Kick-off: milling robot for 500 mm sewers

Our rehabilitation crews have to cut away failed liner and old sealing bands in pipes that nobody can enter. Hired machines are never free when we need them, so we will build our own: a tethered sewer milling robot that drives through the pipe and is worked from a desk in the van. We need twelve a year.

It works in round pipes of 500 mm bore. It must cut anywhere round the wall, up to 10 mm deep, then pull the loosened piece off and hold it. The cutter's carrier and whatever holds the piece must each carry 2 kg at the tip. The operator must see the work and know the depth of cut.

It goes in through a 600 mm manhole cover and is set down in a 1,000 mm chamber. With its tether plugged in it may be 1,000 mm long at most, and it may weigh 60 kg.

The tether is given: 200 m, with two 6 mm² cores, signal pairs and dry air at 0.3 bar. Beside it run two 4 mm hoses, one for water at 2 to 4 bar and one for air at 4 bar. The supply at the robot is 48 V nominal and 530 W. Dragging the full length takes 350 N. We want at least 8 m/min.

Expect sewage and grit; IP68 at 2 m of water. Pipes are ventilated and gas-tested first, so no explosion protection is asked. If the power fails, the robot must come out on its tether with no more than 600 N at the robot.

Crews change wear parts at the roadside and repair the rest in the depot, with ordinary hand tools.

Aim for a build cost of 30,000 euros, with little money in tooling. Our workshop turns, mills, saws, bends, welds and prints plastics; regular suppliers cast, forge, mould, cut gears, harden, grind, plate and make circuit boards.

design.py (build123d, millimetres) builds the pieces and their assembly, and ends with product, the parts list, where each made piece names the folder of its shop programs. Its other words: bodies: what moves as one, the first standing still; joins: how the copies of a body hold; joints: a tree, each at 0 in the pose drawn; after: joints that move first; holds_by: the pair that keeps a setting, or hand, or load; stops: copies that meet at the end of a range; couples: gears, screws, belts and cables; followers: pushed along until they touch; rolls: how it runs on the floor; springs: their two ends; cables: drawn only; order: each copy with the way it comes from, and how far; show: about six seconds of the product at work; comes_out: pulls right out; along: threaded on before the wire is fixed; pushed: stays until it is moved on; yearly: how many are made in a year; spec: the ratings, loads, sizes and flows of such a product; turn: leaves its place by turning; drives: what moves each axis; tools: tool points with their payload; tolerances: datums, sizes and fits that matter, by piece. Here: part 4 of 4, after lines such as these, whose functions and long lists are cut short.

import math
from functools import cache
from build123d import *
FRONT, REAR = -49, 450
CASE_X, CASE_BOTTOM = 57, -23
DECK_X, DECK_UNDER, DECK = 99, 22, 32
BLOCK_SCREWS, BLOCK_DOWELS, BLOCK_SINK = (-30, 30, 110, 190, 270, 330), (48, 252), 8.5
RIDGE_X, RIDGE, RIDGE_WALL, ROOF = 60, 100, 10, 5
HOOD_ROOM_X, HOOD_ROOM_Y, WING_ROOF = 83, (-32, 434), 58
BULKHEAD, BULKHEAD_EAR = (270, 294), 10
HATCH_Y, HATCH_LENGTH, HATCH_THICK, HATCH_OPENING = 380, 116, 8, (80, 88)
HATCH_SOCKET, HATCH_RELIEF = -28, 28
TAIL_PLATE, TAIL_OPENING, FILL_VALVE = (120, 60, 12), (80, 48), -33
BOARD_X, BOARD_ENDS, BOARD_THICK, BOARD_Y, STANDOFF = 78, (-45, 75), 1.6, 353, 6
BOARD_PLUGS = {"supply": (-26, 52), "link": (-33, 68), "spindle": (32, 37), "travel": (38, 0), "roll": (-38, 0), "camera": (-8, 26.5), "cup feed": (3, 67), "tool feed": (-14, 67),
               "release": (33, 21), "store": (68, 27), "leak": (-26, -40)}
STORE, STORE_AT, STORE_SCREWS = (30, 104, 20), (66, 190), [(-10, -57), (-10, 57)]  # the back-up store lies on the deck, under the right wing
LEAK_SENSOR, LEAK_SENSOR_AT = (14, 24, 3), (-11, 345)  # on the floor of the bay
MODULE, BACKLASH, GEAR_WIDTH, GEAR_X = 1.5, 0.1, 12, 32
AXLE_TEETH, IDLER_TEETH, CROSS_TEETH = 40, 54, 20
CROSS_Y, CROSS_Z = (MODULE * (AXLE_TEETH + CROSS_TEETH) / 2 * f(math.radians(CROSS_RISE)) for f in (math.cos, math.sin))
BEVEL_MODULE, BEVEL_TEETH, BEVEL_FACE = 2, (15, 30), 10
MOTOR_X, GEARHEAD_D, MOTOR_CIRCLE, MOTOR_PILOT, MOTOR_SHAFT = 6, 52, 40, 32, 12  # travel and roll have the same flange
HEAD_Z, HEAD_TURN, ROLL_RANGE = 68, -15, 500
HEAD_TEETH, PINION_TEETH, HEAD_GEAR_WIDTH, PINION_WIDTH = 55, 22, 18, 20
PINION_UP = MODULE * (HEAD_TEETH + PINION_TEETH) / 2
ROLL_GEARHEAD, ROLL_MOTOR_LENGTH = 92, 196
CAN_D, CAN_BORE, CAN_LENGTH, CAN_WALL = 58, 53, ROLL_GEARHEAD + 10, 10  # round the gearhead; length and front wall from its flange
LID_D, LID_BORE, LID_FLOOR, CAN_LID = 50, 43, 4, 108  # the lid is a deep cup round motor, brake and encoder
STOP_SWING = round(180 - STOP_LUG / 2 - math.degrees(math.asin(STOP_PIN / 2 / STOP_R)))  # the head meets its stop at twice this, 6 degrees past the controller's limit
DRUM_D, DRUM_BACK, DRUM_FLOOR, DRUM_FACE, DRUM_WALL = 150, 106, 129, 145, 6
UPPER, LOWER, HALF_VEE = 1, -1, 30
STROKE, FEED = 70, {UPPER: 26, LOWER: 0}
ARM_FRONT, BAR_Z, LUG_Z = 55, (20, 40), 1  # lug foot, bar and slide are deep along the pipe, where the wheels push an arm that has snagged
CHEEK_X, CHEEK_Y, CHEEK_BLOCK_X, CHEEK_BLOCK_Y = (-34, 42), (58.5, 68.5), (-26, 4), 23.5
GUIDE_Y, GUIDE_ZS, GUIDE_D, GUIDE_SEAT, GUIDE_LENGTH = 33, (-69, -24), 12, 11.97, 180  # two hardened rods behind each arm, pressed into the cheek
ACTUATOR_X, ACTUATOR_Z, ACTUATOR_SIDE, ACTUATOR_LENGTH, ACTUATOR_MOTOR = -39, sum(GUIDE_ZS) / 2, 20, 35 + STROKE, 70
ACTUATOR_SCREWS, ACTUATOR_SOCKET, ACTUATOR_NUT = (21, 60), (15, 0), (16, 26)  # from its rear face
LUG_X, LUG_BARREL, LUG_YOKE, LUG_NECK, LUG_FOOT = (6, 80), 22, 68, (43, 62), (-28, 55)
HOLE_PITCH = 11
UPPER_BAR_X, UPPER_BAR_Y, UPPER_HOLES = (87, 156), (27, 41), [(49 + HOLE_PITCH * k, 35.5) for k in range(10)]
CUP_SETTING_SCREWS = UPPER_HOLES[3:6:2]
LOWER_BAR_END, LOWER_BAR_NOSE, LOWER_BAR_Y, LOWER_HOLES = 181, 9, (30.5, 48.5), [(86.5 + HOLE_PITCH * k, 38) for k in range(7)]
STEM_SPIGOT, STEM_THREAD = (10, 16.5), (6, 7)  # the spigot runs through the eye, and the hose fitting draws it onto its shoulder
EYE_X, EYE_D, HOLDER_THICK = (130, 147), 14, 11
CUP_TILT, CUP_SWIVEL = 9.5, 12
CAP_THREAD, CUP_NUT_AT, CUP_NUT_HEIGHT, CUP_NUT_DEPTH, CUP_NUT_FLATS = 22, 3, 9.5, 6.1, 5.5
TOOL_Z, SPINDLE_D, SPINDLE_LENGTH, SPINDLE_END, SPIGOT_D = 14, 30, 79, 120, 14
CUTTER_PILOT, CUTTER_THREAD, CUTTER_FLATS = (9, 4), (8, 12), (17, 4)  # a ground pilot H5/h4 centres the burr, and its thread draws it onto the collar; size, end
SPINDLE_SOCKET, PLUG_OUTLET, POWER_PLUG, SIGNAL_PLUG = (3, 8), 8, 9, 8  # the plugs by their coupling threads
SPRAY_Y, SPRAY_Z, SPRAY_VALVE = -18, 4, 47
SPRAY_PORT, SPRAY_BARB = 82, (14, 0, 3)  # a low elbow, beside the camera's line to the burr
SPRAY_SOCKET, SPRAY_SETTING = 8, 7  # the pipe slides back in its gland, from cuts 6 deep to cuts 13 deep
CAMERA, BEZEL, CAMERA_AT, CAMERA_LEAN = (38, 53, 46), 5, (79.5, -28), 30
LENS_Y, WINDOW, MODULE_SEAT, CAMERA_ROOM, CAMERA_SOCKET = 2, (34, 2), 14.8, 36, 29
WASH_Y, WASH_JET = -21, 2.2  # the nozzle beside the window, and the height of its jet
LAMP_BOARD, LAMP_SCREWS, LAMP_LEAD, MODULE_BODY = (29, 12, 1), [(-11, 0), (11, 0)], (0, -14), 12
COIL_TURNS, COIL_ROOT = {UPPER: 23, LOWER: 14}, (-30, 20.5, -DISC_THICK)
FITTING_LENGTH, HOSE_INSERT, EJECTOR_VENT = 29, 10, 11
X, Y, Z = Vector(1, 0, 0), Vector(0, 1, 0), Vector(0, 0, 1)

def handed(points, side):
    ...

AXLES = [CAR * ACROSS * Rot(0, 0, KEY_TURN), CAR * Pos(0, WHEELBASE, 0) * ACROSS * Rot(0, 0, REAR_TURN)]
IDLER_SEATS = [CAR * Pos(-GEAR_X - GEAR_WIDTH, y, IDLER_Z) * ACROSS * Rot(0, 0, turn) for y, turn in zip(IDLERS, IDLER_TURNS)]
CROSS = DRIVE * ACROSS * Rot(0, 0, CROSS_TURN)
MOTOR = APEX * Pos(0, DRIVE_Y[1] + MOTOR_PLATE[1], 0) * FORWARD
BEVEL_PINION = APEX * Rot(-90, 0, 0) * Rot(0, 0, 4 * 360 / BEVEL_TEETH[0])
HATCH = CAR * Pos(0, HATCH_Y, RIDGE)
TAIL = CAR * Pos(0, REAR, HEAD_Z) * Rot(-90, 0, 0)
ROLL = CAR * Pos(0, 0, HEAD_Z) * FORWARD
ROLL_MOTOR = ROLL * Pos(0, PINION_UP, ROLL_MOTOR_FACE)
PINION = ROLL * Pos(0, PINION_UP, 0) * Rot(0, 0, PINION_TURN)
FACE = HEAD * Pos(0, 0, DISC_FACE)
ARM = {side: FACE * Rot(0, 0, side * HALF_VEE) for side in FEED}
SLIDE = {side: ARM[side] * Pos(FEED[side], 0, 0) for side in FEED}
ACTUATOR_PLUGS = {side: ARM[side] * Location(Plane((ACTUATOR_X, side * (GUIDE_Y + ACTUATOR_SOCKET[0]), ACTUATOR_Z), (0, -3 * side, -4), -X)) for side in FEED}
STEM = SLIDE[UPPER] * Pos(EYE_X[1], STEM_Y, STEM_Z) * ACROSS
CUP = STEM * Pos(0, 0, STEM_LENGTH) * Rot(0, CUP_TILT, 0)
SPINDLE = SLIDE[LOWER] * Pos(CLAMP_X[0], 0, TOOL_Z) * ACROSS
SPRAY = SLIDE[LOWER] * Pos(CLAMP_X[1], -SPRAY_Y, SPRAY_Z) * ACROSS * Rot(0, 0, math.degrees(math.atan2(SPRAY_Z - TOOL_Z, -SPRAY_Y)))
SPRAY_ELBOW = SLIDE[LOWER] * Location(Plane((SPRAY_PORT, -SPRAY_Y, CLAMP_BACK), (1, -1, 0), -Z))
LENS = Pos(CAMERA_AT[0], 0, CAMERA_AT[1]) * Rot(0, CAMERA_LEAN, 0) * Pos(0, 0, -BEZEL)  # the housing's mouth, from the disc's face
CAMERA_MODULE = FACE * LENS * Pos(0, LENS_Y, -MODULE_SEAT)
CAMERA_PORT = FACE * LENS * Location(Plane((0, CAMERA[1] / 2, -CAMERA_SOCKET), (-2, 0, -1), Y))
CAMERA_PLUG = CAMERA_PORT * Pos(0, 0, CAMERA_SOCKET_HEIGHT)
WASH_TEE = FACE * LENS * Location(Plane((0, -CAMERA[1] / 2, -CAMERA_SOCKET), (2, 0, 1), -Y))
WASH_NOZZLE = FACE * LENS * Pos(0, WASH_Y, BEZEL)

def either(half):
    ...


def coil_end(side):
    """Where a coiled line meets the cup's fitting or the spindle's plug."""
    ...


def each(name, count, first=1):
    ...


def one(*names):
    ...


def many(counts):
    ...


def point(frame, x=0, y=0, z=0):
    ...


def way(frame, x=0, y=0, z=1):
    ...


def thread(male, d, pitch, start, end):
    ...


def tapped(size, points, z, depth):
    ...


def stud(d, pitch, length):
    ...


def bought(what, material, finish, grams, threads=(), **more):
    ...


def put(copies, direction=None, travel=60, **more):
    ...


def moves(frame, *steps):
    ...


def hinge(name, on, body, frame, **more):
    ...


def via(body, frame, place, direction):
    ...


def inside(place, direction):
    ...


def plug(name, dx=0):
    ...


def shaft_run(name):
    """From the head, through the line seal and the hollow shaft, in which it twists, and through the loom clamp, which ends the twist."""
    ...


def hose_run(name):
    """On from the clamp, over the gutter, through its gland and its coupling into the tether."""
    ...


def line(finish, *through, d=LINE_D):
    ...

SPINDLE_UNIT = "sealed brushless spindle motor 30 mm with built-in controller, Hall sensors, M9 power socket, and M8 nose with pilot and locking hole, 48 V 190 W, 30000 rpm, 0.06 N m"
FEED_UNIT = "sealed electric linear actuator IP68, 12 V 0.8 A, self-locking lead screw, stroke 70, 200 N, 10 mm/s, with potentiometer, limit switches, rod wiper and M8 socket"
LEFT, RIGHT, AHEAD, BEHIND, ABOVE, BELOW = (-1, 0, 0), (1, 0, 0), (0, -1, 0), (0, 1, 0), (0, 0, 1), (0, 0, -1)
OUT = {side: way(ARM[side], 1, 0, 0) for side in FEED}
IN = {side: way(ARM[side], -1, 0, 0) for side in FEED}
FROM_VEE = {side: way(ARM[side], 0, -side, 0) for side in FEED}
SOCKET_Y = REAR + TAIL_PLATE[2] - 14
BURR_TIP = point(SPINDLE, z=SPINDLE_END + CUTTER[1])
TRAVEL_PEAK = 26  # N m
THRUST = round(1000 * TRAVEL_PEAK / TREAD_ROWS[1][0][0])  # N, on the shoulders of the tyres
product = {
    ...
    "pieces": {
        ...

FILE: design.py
        "Window": bought("sapphire window 34 x 2", "glass", "clear", 7),
        "Feed actuator": bought(FEED_UNIT, "aluminium", "black anodised aluminium", 130, [thread(True, SIGNAL_PLUG, 1, (*ACTUATOR_SOCKET, 0), (*ACTUATOR_SOCKET, -5))]
                                + [thread(False, 4, 0.7, (CHEEK_Y[0] - GUIDE_Y, 0, z), (CHEEK_Y[0] - GUIDE_Y - 7.5, 0, z)) for z in ACTUATOR_SCREWS]),
        "Actuator rod": bought(FEED_UNIT, "stainless steel", "stainless steel", 40, tapped(6, [(0, 0)], LUG_YOKE - ACTUATOR_X, 12)),
        "Actuator plug": bought("circular cable plug M8, 5 pins, keyed, angled, moulded on, IP68, 30 V, 3 A", "TPU and brass", "nickel-plated", 5, [thread(False, SIGNAL_PLUG, 1, (0, 0, 0), (0, 0, 5))]),
        "Spray elbow": bought("miniature barbed elbow fitting M5, 4 mm tube, swivelling, 10 bar", "stainless steel 316", "stainless steel", 4, stud(5, 0.8, 4)),
        "Wash tee": bought("miniature barbed branch tee fitting M5, 4 mm tube, swivelling, 10 bar", "stainless steel 316", "stainless steel", 4.5, stud(5, 0.8, 4)),
        "Wash nozzle": bought("fan spray nozzle M5 with side outlet and non-return valve that opens at 3 bar, set in thread sealant", "stainless steel 316", "stainless steel", 2.2, stud(5, 0.8, BEZEL + 4.5)),
        "Guide rod": bought("precision shaft 12 h6 x 180, stainless X90CrMoV18, hardened and ground, chamfered", "stainless steel 420", "ground steel", 157),
        "Guide bush": bought("polymer plain bearing bush 12 x 14 x 15, ISO 3547, for use under water", "PPS bearing compound", "grey plastic", 1),
        "Rod wiper": bought("metal-cased rod wiper seal 12 x 18 x 4, NBR", "rubber", "black rubber", 1.5),
        "Hose fitting": bought("brass in-line vacuum ejector M6 for 4 mm tube, nozzle 0.5, -0.8 bar from 4 bar", "brass", "brass", 14, stud(STEM_THREAD[0], 1, 6)),
        "Coiled hose": bought("polyurethane spiral hose 4 mm, coil 18 mm, 23 turns", "TPU", "black rubber", 14),
        "Coiled cable": bought("polyurethane spiral cable 4 mm, 2 x 0.75 + 0.14 mm2, coil 18 mm, 14 turns", "TPU", "black rubber", 22),
        "Spindle motor": bought(SPINDLE_UNIT, "stainless steel", "#14162a paint", 250, [thread(True, POWER_PLUG, 0.5, (*SPINDLE_SOCKET, 0), (*SPINDLE_SOCKET, -5))]),
        "Spindle nose": bought(SPINDLE_UNIT, "stainless steel", "stainless steel", 74),
        "Spindle rotor": bought(SPINDLE_UNIT, "stainless steel", "stainless steel", 45, [thread(True, CUTTER_THREAD[0], 1.25, (0, 0, SPINDLE_END + CUTTER_PILOT[1]), (0, 0, SPINDLE_END + CUTTER_THREAD[1]))]),
        # The spindle comes with its two bearings, 81 apart: a burr that snags at the wheels' peak thrust puts 630 N on the front one, which bears 830 N standing
        "Spindle bearing inner": bought(SPINDLE_UNIT, "bearing steel", "steel", 1.5),
        "Spindle bearing outer": bought(SPINDLE_UNIT, "bearing steel", "steel", 4),
        "Spindle plug": bought("circular power plug M9, 3 pins of 0.9 mm, keyed, angled, moulded on, IP68, 60 V, 8 A", "TPU and brass", "nickel-plated", 7, [thread(False, POWER_PLUG, 0.5, (0, 0, 0), (0, 0, 5))]),
        "Diamond burr": bought("sintered diamond milling head 19 x 18, copper bond, M8 with pilot bore 9 H5 and spanner flats 17, balanced", "bronze", "copper", 36,
                               [thread(False, CUTTER_THREAD[0], 1.25, (0, 0, CUTTER_PILOT[1] + 1), (0, 0, CUTTER_THREAD[1] + 2))]),
        "Spray valve": bought("non-return valve on a stem, M5, with friction gland for 4 mm tube", "stainless steel 316", "stainless steel", 11, stud(5, 0.8, 5)),
    },
    "bodies": {
        "carriage": ["Case-1"],
        "front axle": ["Axle-1", *[c for name in ("Axle key", "Axle gear", "Gear set screw", "Axle bearing inner", "Extension", "Wheel hub", "Tyre", "Draw bolt") for c in each(name, 2)]],
        "rear axle": ["Axle-2", "Axle key-3", "Axle gear-3", "Gear set screw-3", *[c for name in ("Axle bearing inner", "Extension", "Wheel hub", "Tyre", "Draw bolt") for c in each(name, 2, 3)]],
        **{f"idler {k}": [f"Idler-{k}", f"Idler bush-{k}"] for k in (1, 2, 3)},
        "cross shaft": one("Cross shaft", "Bevel wheel", "Bevel spacer", "Bevel pin") + each("Cross bearing inner", 2),
        "travel motor shaft": one("Travel gearmotor shaft", "Bevel pinion", "Motor key") + ["Gear set screw-4"],
        "roll pinion": one("Roll gearmotor shaft", "Roll pinion", "Pinion bearing inner", "Roll motor key"),
        "stop ring": ["Stop ring-1"],
        "head": [*one("Hollow shaft", "Head gear", "Sleeve", "Encoder magnet", "Head drum", "Head dowel", "Line seal", "Line potting", "Line O-ring", "Mounting plate", "Line guard", "Camera foot", "Camera housing", "Camera module", "Lamp board", "Camera socket", "Camera plug",
                      "Camera O-ring", "Lens O-ring", "Window O-ring", "Window", "Camera bezel", "Wash nozzle", "Wash tee", "Disc", "Upper cheek", "Lower cheek", "Upper root plate", "Lower root plate", "Coiled hose", "Coiled cable", "Drum stop pin"),
                 *many({"Rear nut": 2, "Sleeve dowel": 2, "Head gear screw": 6, "Drum screw": 6, "Head washer": 4, "Head bolt": 4, "Mounting screw": 8, "Camera foot screw": 2, "Camera screw": 2, "Lamp board screw": 2, "Bezel screw": 4, "Bezel blanking screw": 2,
                        "Cheek dowel": 4, "Disc screw": 6, "Disc dowel": 2, "Guide rod": 4, "Feed actuator": 2, "Actuator screw": 4, "Actuator plug": 2, "Root screw": 8})],
        "cup slide": one("Cup slide", "Actuator rod", "Upper lug", "Slide screw", "Lug heel screw", "Rod screw", "Blanking screw") + many({"Lug screw": 3, "Guide bush": 4, "Rod wiper": 4}),
        **{f"cup setting screw {k}": [f"Cup setting screw-{k}"] for k in (1, 2)},
        "cup arm": one("Cup bar", "Stem holder", "Stem", "Hose fitting") + each("Holder screw", 2),
        "cup": one("Cup cap", "Cup", "Ball O-ring", "Cup nut"),
        "tool slide": [*one("Tool slide", "Lower lug", "Lap screw", "Tool bar"), "Actuator rod-2", "Slide screw-2", "Lug heel screw-2", "Rod screw-2", *each("Blanking screw", 2, 2), *each("Lug screw", 3, 4), *each("Guide bush", 4, 5), *each("Rod wiper", 4, 5)],
        **{f"tool setting screw {k}": [f"Tool setting screw-{k}"] for k in (1, 2)},
        "tool arm": one("Tool carrier", "Tool clamp", "Pinch screw", "Nose bracket", "Bracket front screw", "Bracket rear screw", "Spindle motor", "Spindle nose", "Spindle plug", "Spray valve", "Spray elbow", "Bracket blanking screw")
        + many({"Carrier screw": 2, "Spindle bearing outer": 2}),
        "spray pipe": ["Spray pipe-1"],
        "spindle": one("Spindle rotor", "Diamond burr") + each("Spindle bearing inner", 2),
    },
    "joins": [
        *[[f"Tyre-{k}", f"Wheel hub-{k}", "overmould"] for k in range(1, 5)],
        *[[f"Axle bearing inner-{k + 1}", f"Axle-{k // 2 + 1}", "press"] for k in range(4)],
        *[[f"Axle seal-{k + 1}", f"Side block-{k % 2 + 1}", "press"] for k in range(8)],
        *[[f"Idler bush-{k}", f"Idler-{k}", "press"] for k in (1, 2, 3)],
        *[[pin, "Case-1", "press"] for pin in each("Idler pin", 3) + each("Side block dowel", 4) + each("Drive block dowel", 2)],
        *[[copy, "Drive block-1", "press"] for copy in each("Cross bearing outer", 2) + each("Motor plate dowel", 2)],
        *[[copy, "Cross shaft-1", "press"] for copy in (*each("Cross bearing inner", 2), "Bevel pin-1")],
        *[[pin, "Hood-1", "press"] for pin in each("Bulkhead dowel", 2)],
        *[[copy, "Nose-1", "press"] for copy in one("Head bush", "Stop pin") + each("Head seal", 2)],
        ["Pinion bearing inner-1", "Roll pinion-1", "press"], ["Tail bush-1", "Bulkhead-1", "press"],
        ["Sleeve-1", "Hollow shaft-1", "press"],  # with sealing compound
        *[[pin, "Sleeve-1", "press"] for pin in each("Sleeve dowel", 2)], *[[pin, "Motor can-1", "press"] for pin in each("Can dowel", 2)],
        ["Drum stop pin-1", "Head drum-1", "press"], ["Head dowel-1", "Head drum-1", "press"], ["Encoder magnet-1", "Hollow shaft-1", "glue"], ["Line potting-1", "Line seal-1", "glue"],
        *[[copy, cheek, "press"] for cheek, first in (("Upper cheek-1", 1), ("Lower cheek-1", 3)) for copy in each("Guide rod", 2, first) + each("Cheek dowel", 2, first)],
        *[[copy, lug, "press"] for lug, first in (("Upper lug-1", 1), ("Lower lug-1", 5)) for copy in each("Guide bush", 4, first) + each("Rod wiper", 4, first)],
        *[[pin, "Disc-1", "press"] for pin in each("Disc dowel", 2)],
        *[[insert, "Drip tray-1", "press"] for insert in each("Tray insert", 2)],
        ["Tool clamp-1", "Spindle motor-1", "clamp"],
        ["Coiled hose-1", "Disc-1", "press"], ["Coiled cable-1", "Disc-1", "press"],  # their soft tails are pushed sideways into keyholes 0.2 smaller
    ],
    "joints": [
        hinge("travel", "carriage", "front axle", AXLES[0]),
        hinge("rear wheels", "carriage", "rear axle", AXLES[1]),
        *[hinge(f"idler {k}", "carriage", f"idler {k}", seat * Pos(0, 0, GEAR_WIDTH / 2)) for k, seat in enumerate(IDLER_SEATS, 1)],
        hinge("cross shaft", "carriage", "cross shaft", CROSS),
        hinge("travel motor", "carriage", "travel motor shaft", MOTOR),
        hinge("head roll", "carriage", "head", ROLL * Pos(0, 0, DRUM_BACK), range=either(ROLL_RANGE / 2)),
        hinge("roll motor", "carriage", "roll pinion", ROLL_MOTOR),
        hinge("stop ring", "carriage", "stop ring", ROLL * Pos(0, 0, DRUM_BACK), range=either(STOP_SWING)),
        *[{"name": f"{name} feed", "type": "slide", "on": "head", "moves": f"{name} slide", "at": point(SLIDE[side], sum(LUG_X) / 2, side * GUIDE_Y, ACTUATOR_Z), "axis": OUT[side], "range": [-FEED[side], STROKE - FEED[side]]} for name, side in (("cup", UPPER), ("tool", LOWER))],
        *[{"name": f"cup setting screw {k}", "type": "screw", "on": "cup arm", "moves": f"cup setting screw {k}", "at": point(SLIDE[UPPER], x, y, BAR_Z[1]), "axis": AHEAD, "pitch": 0.8, "range": [0, 5400], "comes_out": True} for k, (x, y) in enumerate(CUP_SETTING_SCREWS, 1)],
        *[{"name": f"tool setting screw {k}", "type": "screw", "on": "tool arm", "moves": f"tool setting screw {k}", "at": point(SLIDE[LOWER], x, -y, BAR_Z[0]), "axis": AHEAD, "pitch": 0.8, "range": [0, 4500], "comes_out": True} for k, (x, y) in enumerate(LOWER_HOLES[:4:3], 1)],
        {"name": "cup arm setting", "type": "slide", "on": "cup slide", "moves": "cup arm", "at": point(SLIDE[UPPER], *UPPER_HOLES[4], BAR_Z[1]), "axis": OUT[UPPER], "range": [-HOLE_PITCH, 3 * HOLE_PITCH], "after": {"head roll": 105, "cup setting screw 1": 5400, "cup setting screw 2": 5400}, "comes_out": True},
        {"name": "tool arm setting", "type": "slide", "on": "tool slide", "moves": "tool arm", "at": point(SLIDE[LOWER], *handed(LOWER_HOLES, LOWER)[1], BAR_Z[0]), "axis": OUT[LOWER], "range": [-HOLE_PITCH, 5 * HOLE_PITCH], "after": {"head roll": 105, "tool setting screw 1": 4500, "tool setting screw 2": 4500}, "comes_out": True},
        {"name": "spray pipe setting", "type": "slide", "on": "tool arm", "moves": "spray pipe", "at": point(SPRAY, z=SPRAY_VALVE), "axis": OUT[LOWER], "range": [-SPRAY_SETTING, 0], "holds_by": one("Spray pipe", "Spray valve"), "comes_out": True},
        {"name": "cup swivel", "type": "ball", "on": "cup arm", "moves": "cup", "at": point(CUP), "axis": way(CUP), "range": {"lean": [-CUP_SWIVEL - CUP_TILT, CUP_SWIVEL - CUP_TILT], "tilt": either(7), "turn": either(180)}, "holds_by": ["Ball O-ring-1", "Stem-1"]},  # it swivels in a cone of 12 degrees about the stem
        hinge("spindle", "tool arm", "spindle", SPINDLE * Pos(0, 0, SPINDLE_LENGTH)),
    ],
    "stops": [{"joint": f"{name} feed", "at": end - FEED[side], "between": [f"Actuator rod-{k}", f"Feed actuator-{k}"]} for k, name, side in ((1, "cup", UPPER), (2, "tool", LOWER)) for end in (0, STROKE)]
    + [{"joint": "stop ring", "at": end, "between": one("Stop ring", "Stop pin")} for end in either(STOP_SWING)]
    + [{"joint": "spray pipe setting", "at": -SPRAY_SETTING, "between": one("Spray pipe", "Spray valve")}],
    "couples": [
        {"follows": "idler 1", "drive": "travel", "ratio": -AXLE_TEETH / IDLER_TEETH, "between": ["Idler-1", "Axle gear-1"]},
        {"follows": "idler 2", "drive": "idler 1", "ratio": -1, "between": ["Idler-2", "Idler-1"]},
        {"follows": "idler 3", "drive": "idler 2", "ratio": -1, "between": ["Idler-3", "Idler-2"]},
        {"follows": "rear wheels", "drive": "idler 3", "ratio": -IDLER_TEETH / AXLE_TEETH, "between": ["Axle gear-3", "Idler-3"]},
        {"follows": "cross shaft", "drive": "travel", "ratio": -AXLE_TEETH / CROSS_TEETH, "between": ["Cross shaft-1", "Axle gear-2"]},
        {"follows": "travel motor", "drive": "cross shaft", "ratio": -BEVEL_TEETH[1] / BEVEL_TEETH[0], "between": ["Bevel pinion-1", "Bevel wheel-1"]},
        {"follows": "roll motor", "drive": "head roll", "ratio": -HEAD_TEETH / PINION_TEETH, "between": ["Roll pinion-1", "Head gear-1"]},
    ],
    "followers": [{"joint": "stop ring", "between": ["Stop ring-1", "Drum stop pin-1"], "pushed": True}],
    "springs": [{"copy": copy, "from": ["head", point(ARM[side], *handed([COIL_ROOT], side)[0])], "to": [body, point(ARM[side], *coil_end(side))]} for copy, body, side in (("Coiled hose-1", "cup arm", UPPER), ("Coiled cable-1", "tool arm", LOWER))],
    "rolls": {"along": AHEAD, "wheels": [["travel", "Tyre-1", "Tyre-2"], ["rear wheels", "Tyre-3", "Tyre-4"]], "driven_by": "travel"},
    "drives": [
        {"joint": "travel", "by": ["Travel gearmotor-1", "Travel gearmotor shaft-1"], "rated": 22, "peak": TRAVEL_PEAK, "speed": 187, "brake": True},  # 6.6 N m x 4, less the losses: 375 N, where 200 m of tether ask 350
        {"joint": "head roll", "by": ["Roll gearmotor-1", "Roll gearmotor shaft-1"], "rated": 42, "peak": 60, "speed": 24, "brake": True},  # through 2.5:1 and its losses they ask 18 and 26 N m of a gearhead that bears 30 for good
        # The actuators' 200 N, less the friction of bushes and wipers. Their drivers limit the current there, so that no arm jacks the front wheels off the wall (that takes 170 N).
        {"joint": "cup feed", "by": ["Feed actuator-1", "Actuator rod-1"], "rated": 140, "peak": 140, "speed": 10},
        {"joint": "tool feed", "by": ["Feed actuator-2", "Actuator rod-2"], "rated": 140, "peak": 140, "speed": 10},
        {"joint": "spindle", "by": ["Spindle motor-1", "Spindle rotor-1"], "rated": 0.06, "peak": 0.08, "speed": 180000},
    ],
    "tools": [{"on": "Diamond burr-1", "at": BURR_TIP, "payload_kg": 2}, {"on": "Stem-1", "at": point(CUP), "payload_kg": 2}],
    # Rails: 48 V, 11 A rated and 14 A peak from the tether, by J1 (23 A) and F1 (15 A); the stop button at the operator's desk cuts it, the brakes close and both arms draw in.
    # From the main board: 12 V, 0.7 A for brakes, gate drivers and link (U1); 12 V, 2 A for feeds and back-up store (U16); 12 V, 0.4 A for camera and lamp (U19); 3.3 V, 0.1 A (U2).
    # The desk sends 54 V, of which 200 m of 2 x 6 mm2 leave 41 V with every drive at its rating; only the tether's end is drawn
    # Link: RS-485 with a reference core of its own, isolated by U4 and U20, and the video pair, isolated by T1; both on J2, clear of the power return.
    # Travel motor: F3 (5 A), bridge Q4 to Q7 with drivers U5, U6 and current sense U7, 3.5 A, cut back at 4.2 A by U21; its brake: Q1; its encoder: controller inputs; all by the travel cable to J3.
    # Roll motor: F4 (2 A), bridge Q8 to Q11 with U8, U9 and U10, 0.85 A, cut back at 1.2 A (60 N m) by U22; its brake: Q2; its encoder: controller inputs; all by the hatch plug and socket (2 A) to J4.
    # Spindle: its own controller, 5.2 A, 6.9 A peak, by F2 (7 A), J5, the hollow shaft, the coiled cable and its plug (8 A). U15 reads its current, and feed, roll and travel slow down as that rises.
    # Feed actuators: bridges U17 and U18, limited to 0.85 A, and relays K1 and K2; their potentiometers: controller inputs; J7 (cup) and J9 (tool), through the hollow shaft.
    # Recovery: K1 and K2 hold only while U16 gives 12 V and the controller sends its pulses. When they drop, the back-up store (J10) runs both feeds in to their limit switches, in 8 s and on half of its energy.
    # A floating pair of the tether (J12) lets the desk lift the travel brake, so that the robot rolls out on its tether; without it, the tyres must skid, which they do below 600 N only if friction stays under 0.67 (to be tested).
    # Camera and lamp board: U19, a resettable fuse each, dimmer Q3 and the video pair on J6, through the hollow shaft.
    # Head angle, tilt and pressure sensors sit on the main board, and the leak sensor is on J11; the memory U14 keeps the head's turn while the power is off and the brake holds it.
    # The tether socket brings dry air at 0.3 bar, whose port opens into the housing. Two hoses beside it bring 4 bar for the cup's ejector, and water: at 2 bar it sprays the burr, at 4 bar it also rinses the window.
    "cables": [
        line("orange rubber", via("carriage", TAIL, (0, 0, TAIL_PLATE[2] + 100), Z), via("carriage", TAIL, (0, 12, 200), (0, 0.3, 1)), via("carriage", TAIL, (0, 32, 250), (0, 0.5, 1)), d=18),  # tether
        line("stainless steel", inside((0, REAR + 36, 4), (0, 1, 0.5)), via("carriage", TAIL, (0, 19, 196), (0, -0.1, 1)), d=3),  # strain relief wire
        line("red plastic", inside((-8, SOCKET_Y, HEAD_Z + 4), -Y), plug("supply", -2.85), d=3.2),
        line("black plastic", inside((-8, SOCKET_Y, HEAD_Z), -Y), plug("supply", 2.85), d=3.2),
        line("grey plastic", inside((-11, SOCKET_Y, HEAD_Z - 4), -Y), plug("link"), d=3),
        line("grey plastic", inside((0, SOCKET_Y, HEAD_Z + 10), -Y), inside((14, 400, 86), (0.5, -1, 0)), inside((32, 377, 66), (0.2, -0.3, -1)), plug("release"), d=2.5),
        line("red plastic", inside((STORE_AT[0] + 6, STORE_AT[1] + STORE[1] / 2, DECK + 14), Y), inside((74, BOARD_Y - 20, WING_ROOF - 4), Y), inside((71, BOARD_Y + 13, WING_ROOF - 4), (-0.2, 1, 0)), plug("store"), d=3),
        line("grey plastic", inside((LEAK_SENSOR_AT[0], LEAK_SENSOR_AT[1] - 12, CASE_BOTTOM + LEAK_SENSOR[2]), Z), inside((-24, 316, 20), (-0.4, -1, 0.8)), inside((-28, 297, 40), Z), inside((-27, 305, 48), Y), plug("leak"), d=1.5),
        line("black plastic", inside((MOTOR_X + 15, 255, CROSS_Z + 13), (1, 0.3, 1)), inside((42, BULKHEAD[1] - 2, 43), (0, 1, 0.3)), inside((41, 328, 66), Y), plug("travel"), d=5),
        line("black rubber", via("carriage", ROLL_MOTOR, (0, 0, -ROLL_MOTOR_LENGTH), -Z), via("carriage", ROLL_MOTOR, (0, 0, -CAN_LENGTH - CAN_LID - 36), -Z), inside((0, 255, RIDGE + 12), Y), inside((0, HATCH_Y + HATCH_SOCKET - 32, HEAD_Z + PINION_UP + 5), Y), d=6),
        line("black plastic", via("carriage", HATCH, (0, HATCH_SOCKET, -2), -Z), inside((-12, 385, 86), (-0.2, 1, 0)), inside((-28, 420, 88), -X), inside((-43, 390, 84), (0.1, -1, -0.3)), plug("roll")),  # a loop lets the hatch be laid aside
        line("black rubber", via("head", ARM[LOWER], handed([COIL_ROOT], LOWER)[0], -Z), via("head", FACE, (-25, -7, -50), (0.6, -0.1, -1)), *shaft_run("spindle"), inside((23, BOARD_Y + 22, HEAD_Z), (0.7, 1, -0.15)), plug("spindle")),
        line("grey plastic", via("head", FACE * LENS, (0, 0, -MODULE_SEAT - 1), (0, 1, -0.6)), via("head", CAMERA_PORT, (0, 0, -6), Z), d=2.5),
        line("black rubber", via("head", CAMERA_PLUG, (PLUG_OUTLET, 0, PLUG_OUTLET), X), via("head", FACE, (36, 29, -59), (-1, -0.4, 0)), via("head", FACE, (17, 20, -61), (-0.8, -1, -0.2)), *shaft_run("camera"), inside((-3, BOARD_Y + 14, HEAD_Z - 3), (-0.1, 1, -0.45)), plug("camera")),
        *[line(colour, *[via("head", CAMERA_MODULE * Pos(x, 0, 0), place, heading) for place, heading in (
            ((0, -11, MODULE_BODY + 2), -Y), ((0, LAMP_LEAD[1] - 0.5, MODULE_BODY - 1.5), -Z), ((0, LAMP_LEAD[1] + 1, 0), -Z), ((0, -9, -4), Y), ((0, -5, 0), Z))], d=0.8) for colour, x in (("red plastic", -0.4), ("black plastic", 0.4))],  # lamp pair: two cores of the camera's cable
        *[line("black rubber", via("head", ACTUATOR_PLUGS[side], (PLUG_OUTLET, 0, PLUG_OUTLET), X), via("head", FACE, (-42, 3 * side, -65), X), via("head", FACE, (-24, 3 * side, -66), X), *shaft_run(name),
               inside((BOARD_PLUGS[name][0] - 4, BOARD_Y + 45, HEAD_Z + 2), (0.2, 1, 0)), plug(name)) for side, name in ((UPPER, "cup feed"), (LOWER, "tool feed"))],
        line("black rubber", via("head", ARM[UPPER], COIL_ROOT, -Z), via("head", FACE, (-25, 7, -50), (0.6, 0.1, -1)), *hose_run("air")),  # air for the cup's ejector
        line("black rubber", via("head", WASH_TEE * Rot(0, 0, 180), SPRAY_BARB, X), via("head", FACE, (34, -27, -62), (-1, 0.3, 0)), via("head", FACE, (17, -20, -62), (-0.8, 1, -0.2)), *hose_run("water")),
        line("black rubber", via("tool arm", SPRAY_ELBOW, SPRAY_BARB, X), via("tool arm", SLIDE[LOWER], (135, -3, -18), (1, 0, -0.2)), via("tool arm", SLIDE[LOWER], (162, 4, -42), (0, 0.4, -1)),
             via("head", ARM[LOWER], (120, 21, -62), -X), via("head", WASH_TEE, SPRAY_BARB, -X)),  # spray water, with a loop behind the arm for its stroke and settings
    ],
    "order": [
        put("Case-1"),
        put(each("Axle gear", 3), ABOVE, 80),
        {"group": "front axle", "steps": [put("Axle-1"), put(each("Axle key", 2), way(AXLES[0], 1, 0, 0), 15)]}, put("@front axle", LEFT, 260),
        {"group": "rear axle", "steps": [put("Axle-2"), put("Axle key-3", way(AXLES[1], 1, 0, 0), 15)]}, put("@rear axle", LEFT, 260),
        put(each("Gear set screw", 2), ABOVE), put("Gear set screw-3", way(AXLES[1], -1, 0, 0)),
        *[step for k in (1, 2, 3) for step in (
            {"group": f"idler {k}", "steps": [put(f"Idler-{k}"), put(f"Idler bush-{k}", RIGHT, 20), put(f"Idler pin-{k}", RIGHT, 40), put(f"Idler shim-{k}", LEFT, 20)]},
            put(f"@idler {k}", path=[[30, 0, 0], [0, 0, 90]]))],
        *[step for k, side in ((1, LEFT), (2, RIGHT)) for step in (
            *[put([f"Axle bearing inner-{n}", f"Axle bearing outer-{n}"], side, 70) for n in (k, k + 2)], put(each("Side block dowel", 2, 2 * k - 1), side),
            {"group": f"side block {k}", "steps": [put(f"Side block-{k}"), put([f"Side block O-ring-{n}" for n in (k, k + 2)], [-v for v in side], 10)]}, put(f"@side block {k}", side, 90),
            put(each("Side block screw", 6, 6 * k - 5), side, 70), put([f"Axle seal-{n}" for n in (k, k + 2)], side), put([f"Axle seal-{n}" for n in (k + 4, k + 6)], side))],
        {"group": "travel motor", "steps": [
            put(one("Travel gearmotor", "Travel gearmotor shaft")), put("Motor key-1", way(BEVEL_PINION, 1, 0, 0), 40), put("Motor plate-1", AHEAD), put(each("Travel motor screw", 4), AHEAD),
            put("Bevel pinion-1", AHEAD), put("Gear set screw-4", way(BEVEL_PINION, -1, 0, 0))]},
        {"group": "drive cartridge", "steps": [
            put("Drive block-1"), put(each("Motor plate dowel", 2), BEHIND),
            *[put([f"Cross bearing outer-{k}", f"Cross bearing inner-{k}"], path=[[x, 0, 0], [0, 0, 60]]) for k, x in ((1, 12), (2, -12))],
            {"group": "bevel wheel", "steps": [put("Bevel wheel-1"), put("Bevel spacer-1", RIGHT)]}, put("@bevel wheel", ABOVE, 80),
            put("Cross shaft-1", RIGHT, 110), put("Bevel pin-1", ABOVE), put("@travel motor", BEHIND), put(each("Motor plate screw", 4), BEHIND, 220)]},
        put("@drive cartridge", path=[[0, 4, 1.3], [0, 0, 90]]), put(each("Drive block dowel", 2), ABOVE), put(each("Drive block screw", 3), ABOVE),
        {"group": "bottom", "steps": [put("Bottom plate-1"), put("Bottom O-ring-1", ABOVE), put("Leak sensor-1", ABOVE), put("Leak sensor screw-1", ABOVE)]},
        put("@bottom", BELOW, 80), put(each("Bottom screw", 18), BELOW),
        put(each("Standoff", 6), ABOVE), put("Main board-1", ABOVE), put(each("Board screw", 6), ABOVE), put("Back-up store-1", ABOVE), put(each("Store screw", 2), ABOVE), put("Hood O-ring-1", ABOVE),
        {"group": "sleeve", "steps": [put("Sleeve-1"), put("Sleeve dowel-1", BEHIND), put("Sleeve dowel-2", AHEAD)]},
        {"group": "hollow shaft", "steps": [put("Hollow shaft-1"), put("Head gear-1", AHEAD, 100), put("@sleeve", AHEAD, 80), put(each("Head gear screw", 6), BEHIND, 430)]},

        {"group": "nose", "steps": [put("Nose-1"), put("Head bush-1", AHEAD), put("Stop pin-1", AHEAD)]},
        {"group": "can lid", "steps": [put("Can lid-1"), put("Lid O-ring-1", AHEAD, 15), put("Cable gland-1", BEHIND)]},
        {"group": "roll motor", "steps": [
            put("Motor can-1"), put(each("Can dowel", 2), AHEAD), put("Can O-ring-1", AHEAD, 20), put(one("Roll gearmotor", "Roll gearmotor shaft"), BEHIND, 240),
            put(each("Roll motor screw", 4), AHEAD), put("Roll motor key-1", way(PINION, 1, 0, 0), 40), put("@can lid", BEHIND)]},
        {"group": "roll pinion", "steps": [put("Roll pinion-1"), put(one("Pinion bearing inner", "Pinion bearing outer"), AHEAD, 20)]},  # pressed by the inner ring, with the pinion's back on the anvil
        {"group": "bulkhead", "steps": [put("Bulkhead-1"), put("Tail bush-1", BEHIND)]},
        {"group": "tray", "steps": [put("Drip tray-1"), put(each("Tray insert", 2), ABOVE)]},
        {"group": "hood", "steps": [
            put("Hood-1"), put(each("Hoisting eye", 2), ABOVE), put(each("Bulkhead dowel", 2), BELOW), put("@bulkhead", BELOW, 80), put(each("Bulkhead screw", 2), BELOW),
            put("Roll case O-ring-1", AHEAD), put("Roll case-1", AHEAD), put(each("Roll case screw", 4), AHEAD, 70),
            put("@roll motor", path=[[0, 50, 0], [0, 0, 60]]), put("Can bracket-1", path=[[0, 40, 0], [0, 0, 60]]), put(each("Can bracket screw", 2), ABOVE, 70),
            put("Thrust washer-1", AHEAD), put("@hollow shaft", AHEAD, 440), put("@roll pinion", AHEAD, 90), put("Nose O-ring-1", AHEAD, 80),
            put("@nose", AHEAD, 80), put(each("Nose screw", 6), AHEAD, 90), *[put(seal, AHEAD) for seal in each("Head seal", 2)],
            *[put(nut, path=[[0, 40, 0], [0, 0, -80]]) for nut in each("Rear nut", 2)], put("Encoder magnet-1", path=[[0, 25, 0], [0, 0, -80]]),
            put(each("Tray standoff", 2), BEHIND, 190), put("@tray", BELOW, 80), put(each("Tray screw", 2), BEHIND, 150)]},
        put("@hood", ABOVE, 90), put(each("Hood screw", 12), ABOVE, 140),
        put("Stop ring-1", AHEAD, 70),
        {"group": "drum", "steps": [put("Head drum-1"), put(["Drum stop pin-1", "Head dowel-1"], AHEAD)]}, put("@drum", AHEAD, 70), put(each("Drum screw", 6), AHEAD),
        # The loom is potted in the line seal on the bench. At mid-roll it goes through the open shaft, and is clamped and plugged in under the hatch.
        # Its two hoses then stand out of the open tail, and the tail plate slides home along them before its glands are tightened.
        {"group": "loom", "steps": [put("Line seal-1"), put("Line potting-1", in_place="poured"), put("Line O-ring-1", BEHIND, 15)]}, put("@loom", AHEAD),
        put("Loom clamp-1", ABOVE), put(each("Loom clamp screw", 2), ABOVE),
        {"group": "tail", "steps": [put("Tail plate-1"), put("Tail O-ring-1", AHEAD, 10), put("Tether socket-1", BEHIND), put("Fill valve-1", BEHIND), put(each("Hose gland", 2), BEHIND)]},
        put("@tail", BEHIND), put(each("Tail screw", 4), BEHIND), put(each("Hose coupling", 2), BEHIND), put("Lifting eye-1", BEHIND, 70),
        {"group": "hatch", "steps": [put("Hatch-1"), put("Hatch O-ring-1", BELOW, 10), put(one("Hatch socket", "Relief valve"), ABOVE)]},
        put("@hatch", ABOVE, 70), put(each("Hatch screw", 6), ABOVE, 70), put("Hatch plug-1", ABOVE),
        *[{"group": f"cheek {k}", "steps": [put(cheek), put(each("Guide rod", 2, 2 * k - 1), OUT[side], 80), put(each("Cheek dowel", 2, 2 * k - 1), BEHIND)]} for k, side, cheek in ((1, UPPER, "Upper cheek-1"), (2, LOWER, "Lower cheek-1"))],
        {"group": "head frame", "steps": [put("Mounting plate-1"), put("@cheek 1", AHEAD), put("@cheek 2", AHEAD, 90), put(one("Line guard", "Camera foot"), AHEAD, 90), put(each("Mounting screw", 8) + each("Camera foot screw", 2), BEHIND)]},
        put("@head frame", AHEAD), put(each("Head washer", 4), AHEAD, 100), put(each("Head bolt", 4), AHEAD, 110),
        {"group": "camera", "steps": [put("Camera housing-1"), put("Camera O-ring-1", way(FACE * LENS, z=-1), 10), put("Camera socket-1", way(CAMERA_PORT)), put("Wash tee-1", way(WASH_TEE))]},
        {"group": "bezel", "steps": [put("Camera bezel-1"), *[put(copy, way(FACE * LENS, z=-1), 10) for copy in one("Window", "Window O-ring")], put(each("Bezel blanking screw", 2), way(FACE * LENS))]},
        *[put(copies, way(FACE * LENS), 80) for copies in ("@camera", each("Camera screw", 2), "Camera module-1", "Lamp board-1", each("Lamp board screw", 2), "Lens O-ring-1", "@bezel", each("Bezel screw", 4), "Wash nozzle-1")],
        put("Camera plug-1", path=[moves(CAMERA_PORT, (0, 0, 7))[0], [0, -80, 0]]),
        *[step for k, side in ((1, UPPER), (2, LOWER)) for step in (
            put([f"Feed actuator-{k}", f"Actuator rod-{k}"], OUT[side], 200), put(each("Actuator screw", 2, 2 * k - 1), way(ARM[side], 0, side, 0)), put(f"Actuator plug-{k}", path=moves(ARM[side], (-7, 0, 0), (0, side * 60, 0))))],
        {"group": "disc", "steps": [put("Disc-1"), put(each("Disc dowel", 2), AHEAD)]}, put("@disc", AHEAD), put(each("Disc screw", 6), AHEAD),
        *[step for k, side, name, slide, extra in ((1, UPPER, "Upper", "Cup slide-1", []), (2, LOWER, "Lower", "Tool slide-1", [put("Tool bar-1", BEHIND), put("Lap screw-1", BEHIND)])) for step in (
            {"group": f"lug {k}", "steps": [put(f"{name} lug-1"), *[put(each(ring, 2, 4 * k - back), out) for ring in ("Guide bush", "Rod wiper") for back, out in ((3, IN[side]), (1, OUT[side]))]]},
            {"group": f"slide {k}", "steps": [put(slide), *extra, put(f"@lug {k}", BEHIND), put([f"Slide screw-{k}", *each("Blanking screw", k, k)], AHEAD), put(f"Lug heel screw-{k}", BEHIND),
                                              put(each("Lug screw", 3, 3 * k - 2), way(ARM[side], 0, side, 0))]},
            put(f"@slide {k}", OUT[side], 210), put(f"Rod screw-{k}", OUT[side], 160), put(f"{name} root plate-1", AHEAD), put(each("Root screw", 4, 4 * k - 3), AHEAD))],
        {"group": "cup", "steps": [put("Cup cap-1"), put("Stem-1", way(CUP), 70, turn={"at": point(CUP), "axis": way(CUP, 0, 1, 0), "angle": CUP_TILT}), put("Cup-1", way(CUP)), put("Ball O-ring-1", way(CUP)), put("Cup nut-1", way(CUP))]},
        {"group": "cup arm", "steps": [put("Stem holder-1"), put("@cup", OUT[UPPER]), put("Hose fitting-1", IN[UPPER]), put("Cup bar-1", AHEAD), put(each("Holder screw", 2), BEHIND)]},
        put("@cup arm", OUT[UPPER], 100), put(each("Cup setting screw", 2), AHEAD),
        {"group": "tool arm", "steps": [
            put("Tool clamp-1"), put("Spray valve-1", OUT[LOWER]), put("Spray elbow-1", BEHIND), put("Tool carrier-1", way(ARM[LOWER], 0, -1, 0)), put(each("Carrier screw", 2), way(ARM[LOWER], 0, -1, 0)),
            put("Nose bracket-1", AHEAD), put("Bracket front screw-1", AHEAD), put("Bracket rear screw-1", BEHIND),
            put(one("Spindle motor", "Spindle nose", "Spindle rotor") + many({"Spindle bearing inner": 2, "Spindle bearing outer": 2}), IN[LOWER], 150),
            put("Pinch screw-1", FROM_VEE[LOWER]), put("Spindle plug-1", IN[LOWER], 20), put("Bracket blanking screw-1", OUT[LOWER]), put("Diamond burr-1", OUT[LOWER]), put("Spray pipe-1", OUT[LOWER], 80)]},
        put("@tool arm", OUT[LOWER], 140), put(each("Tool setting screw", 2), AHEAD),
        put(one("Coiled hose", "Coiled cable"), AHEAD),
        *[step for k in range(1, 5) for side in [(RIGHT, LEFT)[k % 2]] for step in (
            put(f"Extension-{k}", side, 120), {"group": f"wheel {k}", "steps": [put(f"Wheel hub-{k}"), put(f"Tyre-{k}", side)]}, put(f"@wheel {k}", side), put(f"Draw bolt-{k}", side, 120))],
        put("Tether plug-1", BEHIND),
    ],
    "show": [
        {"move": {"cup feed": -FEED[UPPER]}, "seconds": 0.8},
        {"move": {"travel": -120}, "seconds": 1.2},
        {"move": {"head roll": 160}, "seconds": 1.4},
        {"move": {"tool feed": 62, "spindle": 1440}, "seconds": 1},  # with the cup drawn in, the burr mills a groove across the crown
        {"move": {"head roll": 110, "spindle": 3600}, "seconds": 1.2},
        {"move": {"tool feed": 0}, "seconds": 0.6},
        {"move": {"head roll": 75, "travel": -60}, "seconds": 0.8},
        {"move": {"cup feed": 37}, "seconds": 0.8},  # the cup seats beside the groove, and pulls the scored piece off the wall
        {"move": {"cup feed": -FEED[UPPER]}, "seconds": 0.6},
        {"move": {"head roll": 0, "travel": 0}, "seconds": 1.2},
    ],
    "tolerances": {
        "Side block": {"features": [{"at": (y, 0, 4), "position": 0.03} for y in BLOCK_DOWELS]},
        "Case": {"features": [{"at": (x, y, 0), "position": 0.03} for x in either(CASE_X - 4) for y in BLOCK_DOWELS]},
        **{f"{name} {piece}": {"features": [{"at": (sum(xs) / 2, side * GUIDE_Y, z), "position": 0.03} for z in GUIDE_ZS]} for name, side in (("Upper", UPPER), ("Lower", LOWER)) for piece, xs in (("cheek", CHEEK_BLOCK_X), ("lug", LUG_X))},
    },
    "spec": {
        "grams": 52000,
        "volts": 48, "watts": 530, "ip": 68, "use": "outdoor, wet",
        "loads": [
            {"on": "Diamond burr-1", "newtons": 170, "way": FROM_VEE[LOWER]},  # an arm that snags at the rated roll torque
            {"on": "Stem-1", "newtons": 170, "way": IN[UPPER], "at": point(CUP)},
            {"on": "Stem-1", "newtons": 200, "way": FROM_VEE[UPPER], "at": point(CUP)},  # the cup snags at the rated roll torque
            *[{"on": copy, "newtons": THRUST, "way": along, "at": at} for copy, at in (("Diamond burr-1", BURR_TIP), ("Stem-1", point(CUP))) for along in (BEHIND, AHEAD)],  # an arm snags while the robot drives
            *[{"on": eye, "newtons": 750, "way": ABOVE} for eye in each("Hoisting eye", 2)],
            {"on": "Lifting eye-1", "newtons": 1500, "way": BEHIND},  # three times the weight
            {"joint": "head roll", "newton_metres": 60},
        ],
        "flows": [
            {"of": "water", "bar": 4, "in": point(SPRAY_ELBOW * Pos(SPRAY_BARB), -1), "out": point(SPRAY, z=SPRAY_VALVE + 2), "bore": 1.5},
            {"of": "water", "bar": 4, "in": point(WASH_TEE * Pos(SPRAY_BARB), -1), "out": point(WASH_NOZZLE, z=WASH_JET), "bore": 1.5},
            {"of": "air", "bar": 1, "in": point(CUP, z=CUP_NUT_AT + 8.5), "out": point(STEM, 0, 3.5, EYE_X[0] - EYE_X[1] - EJECTOR_VENT), "bore": 2.5},  # suction: after the cut, the cup picks the piece of liner or band off the wall
        ],
    },
}
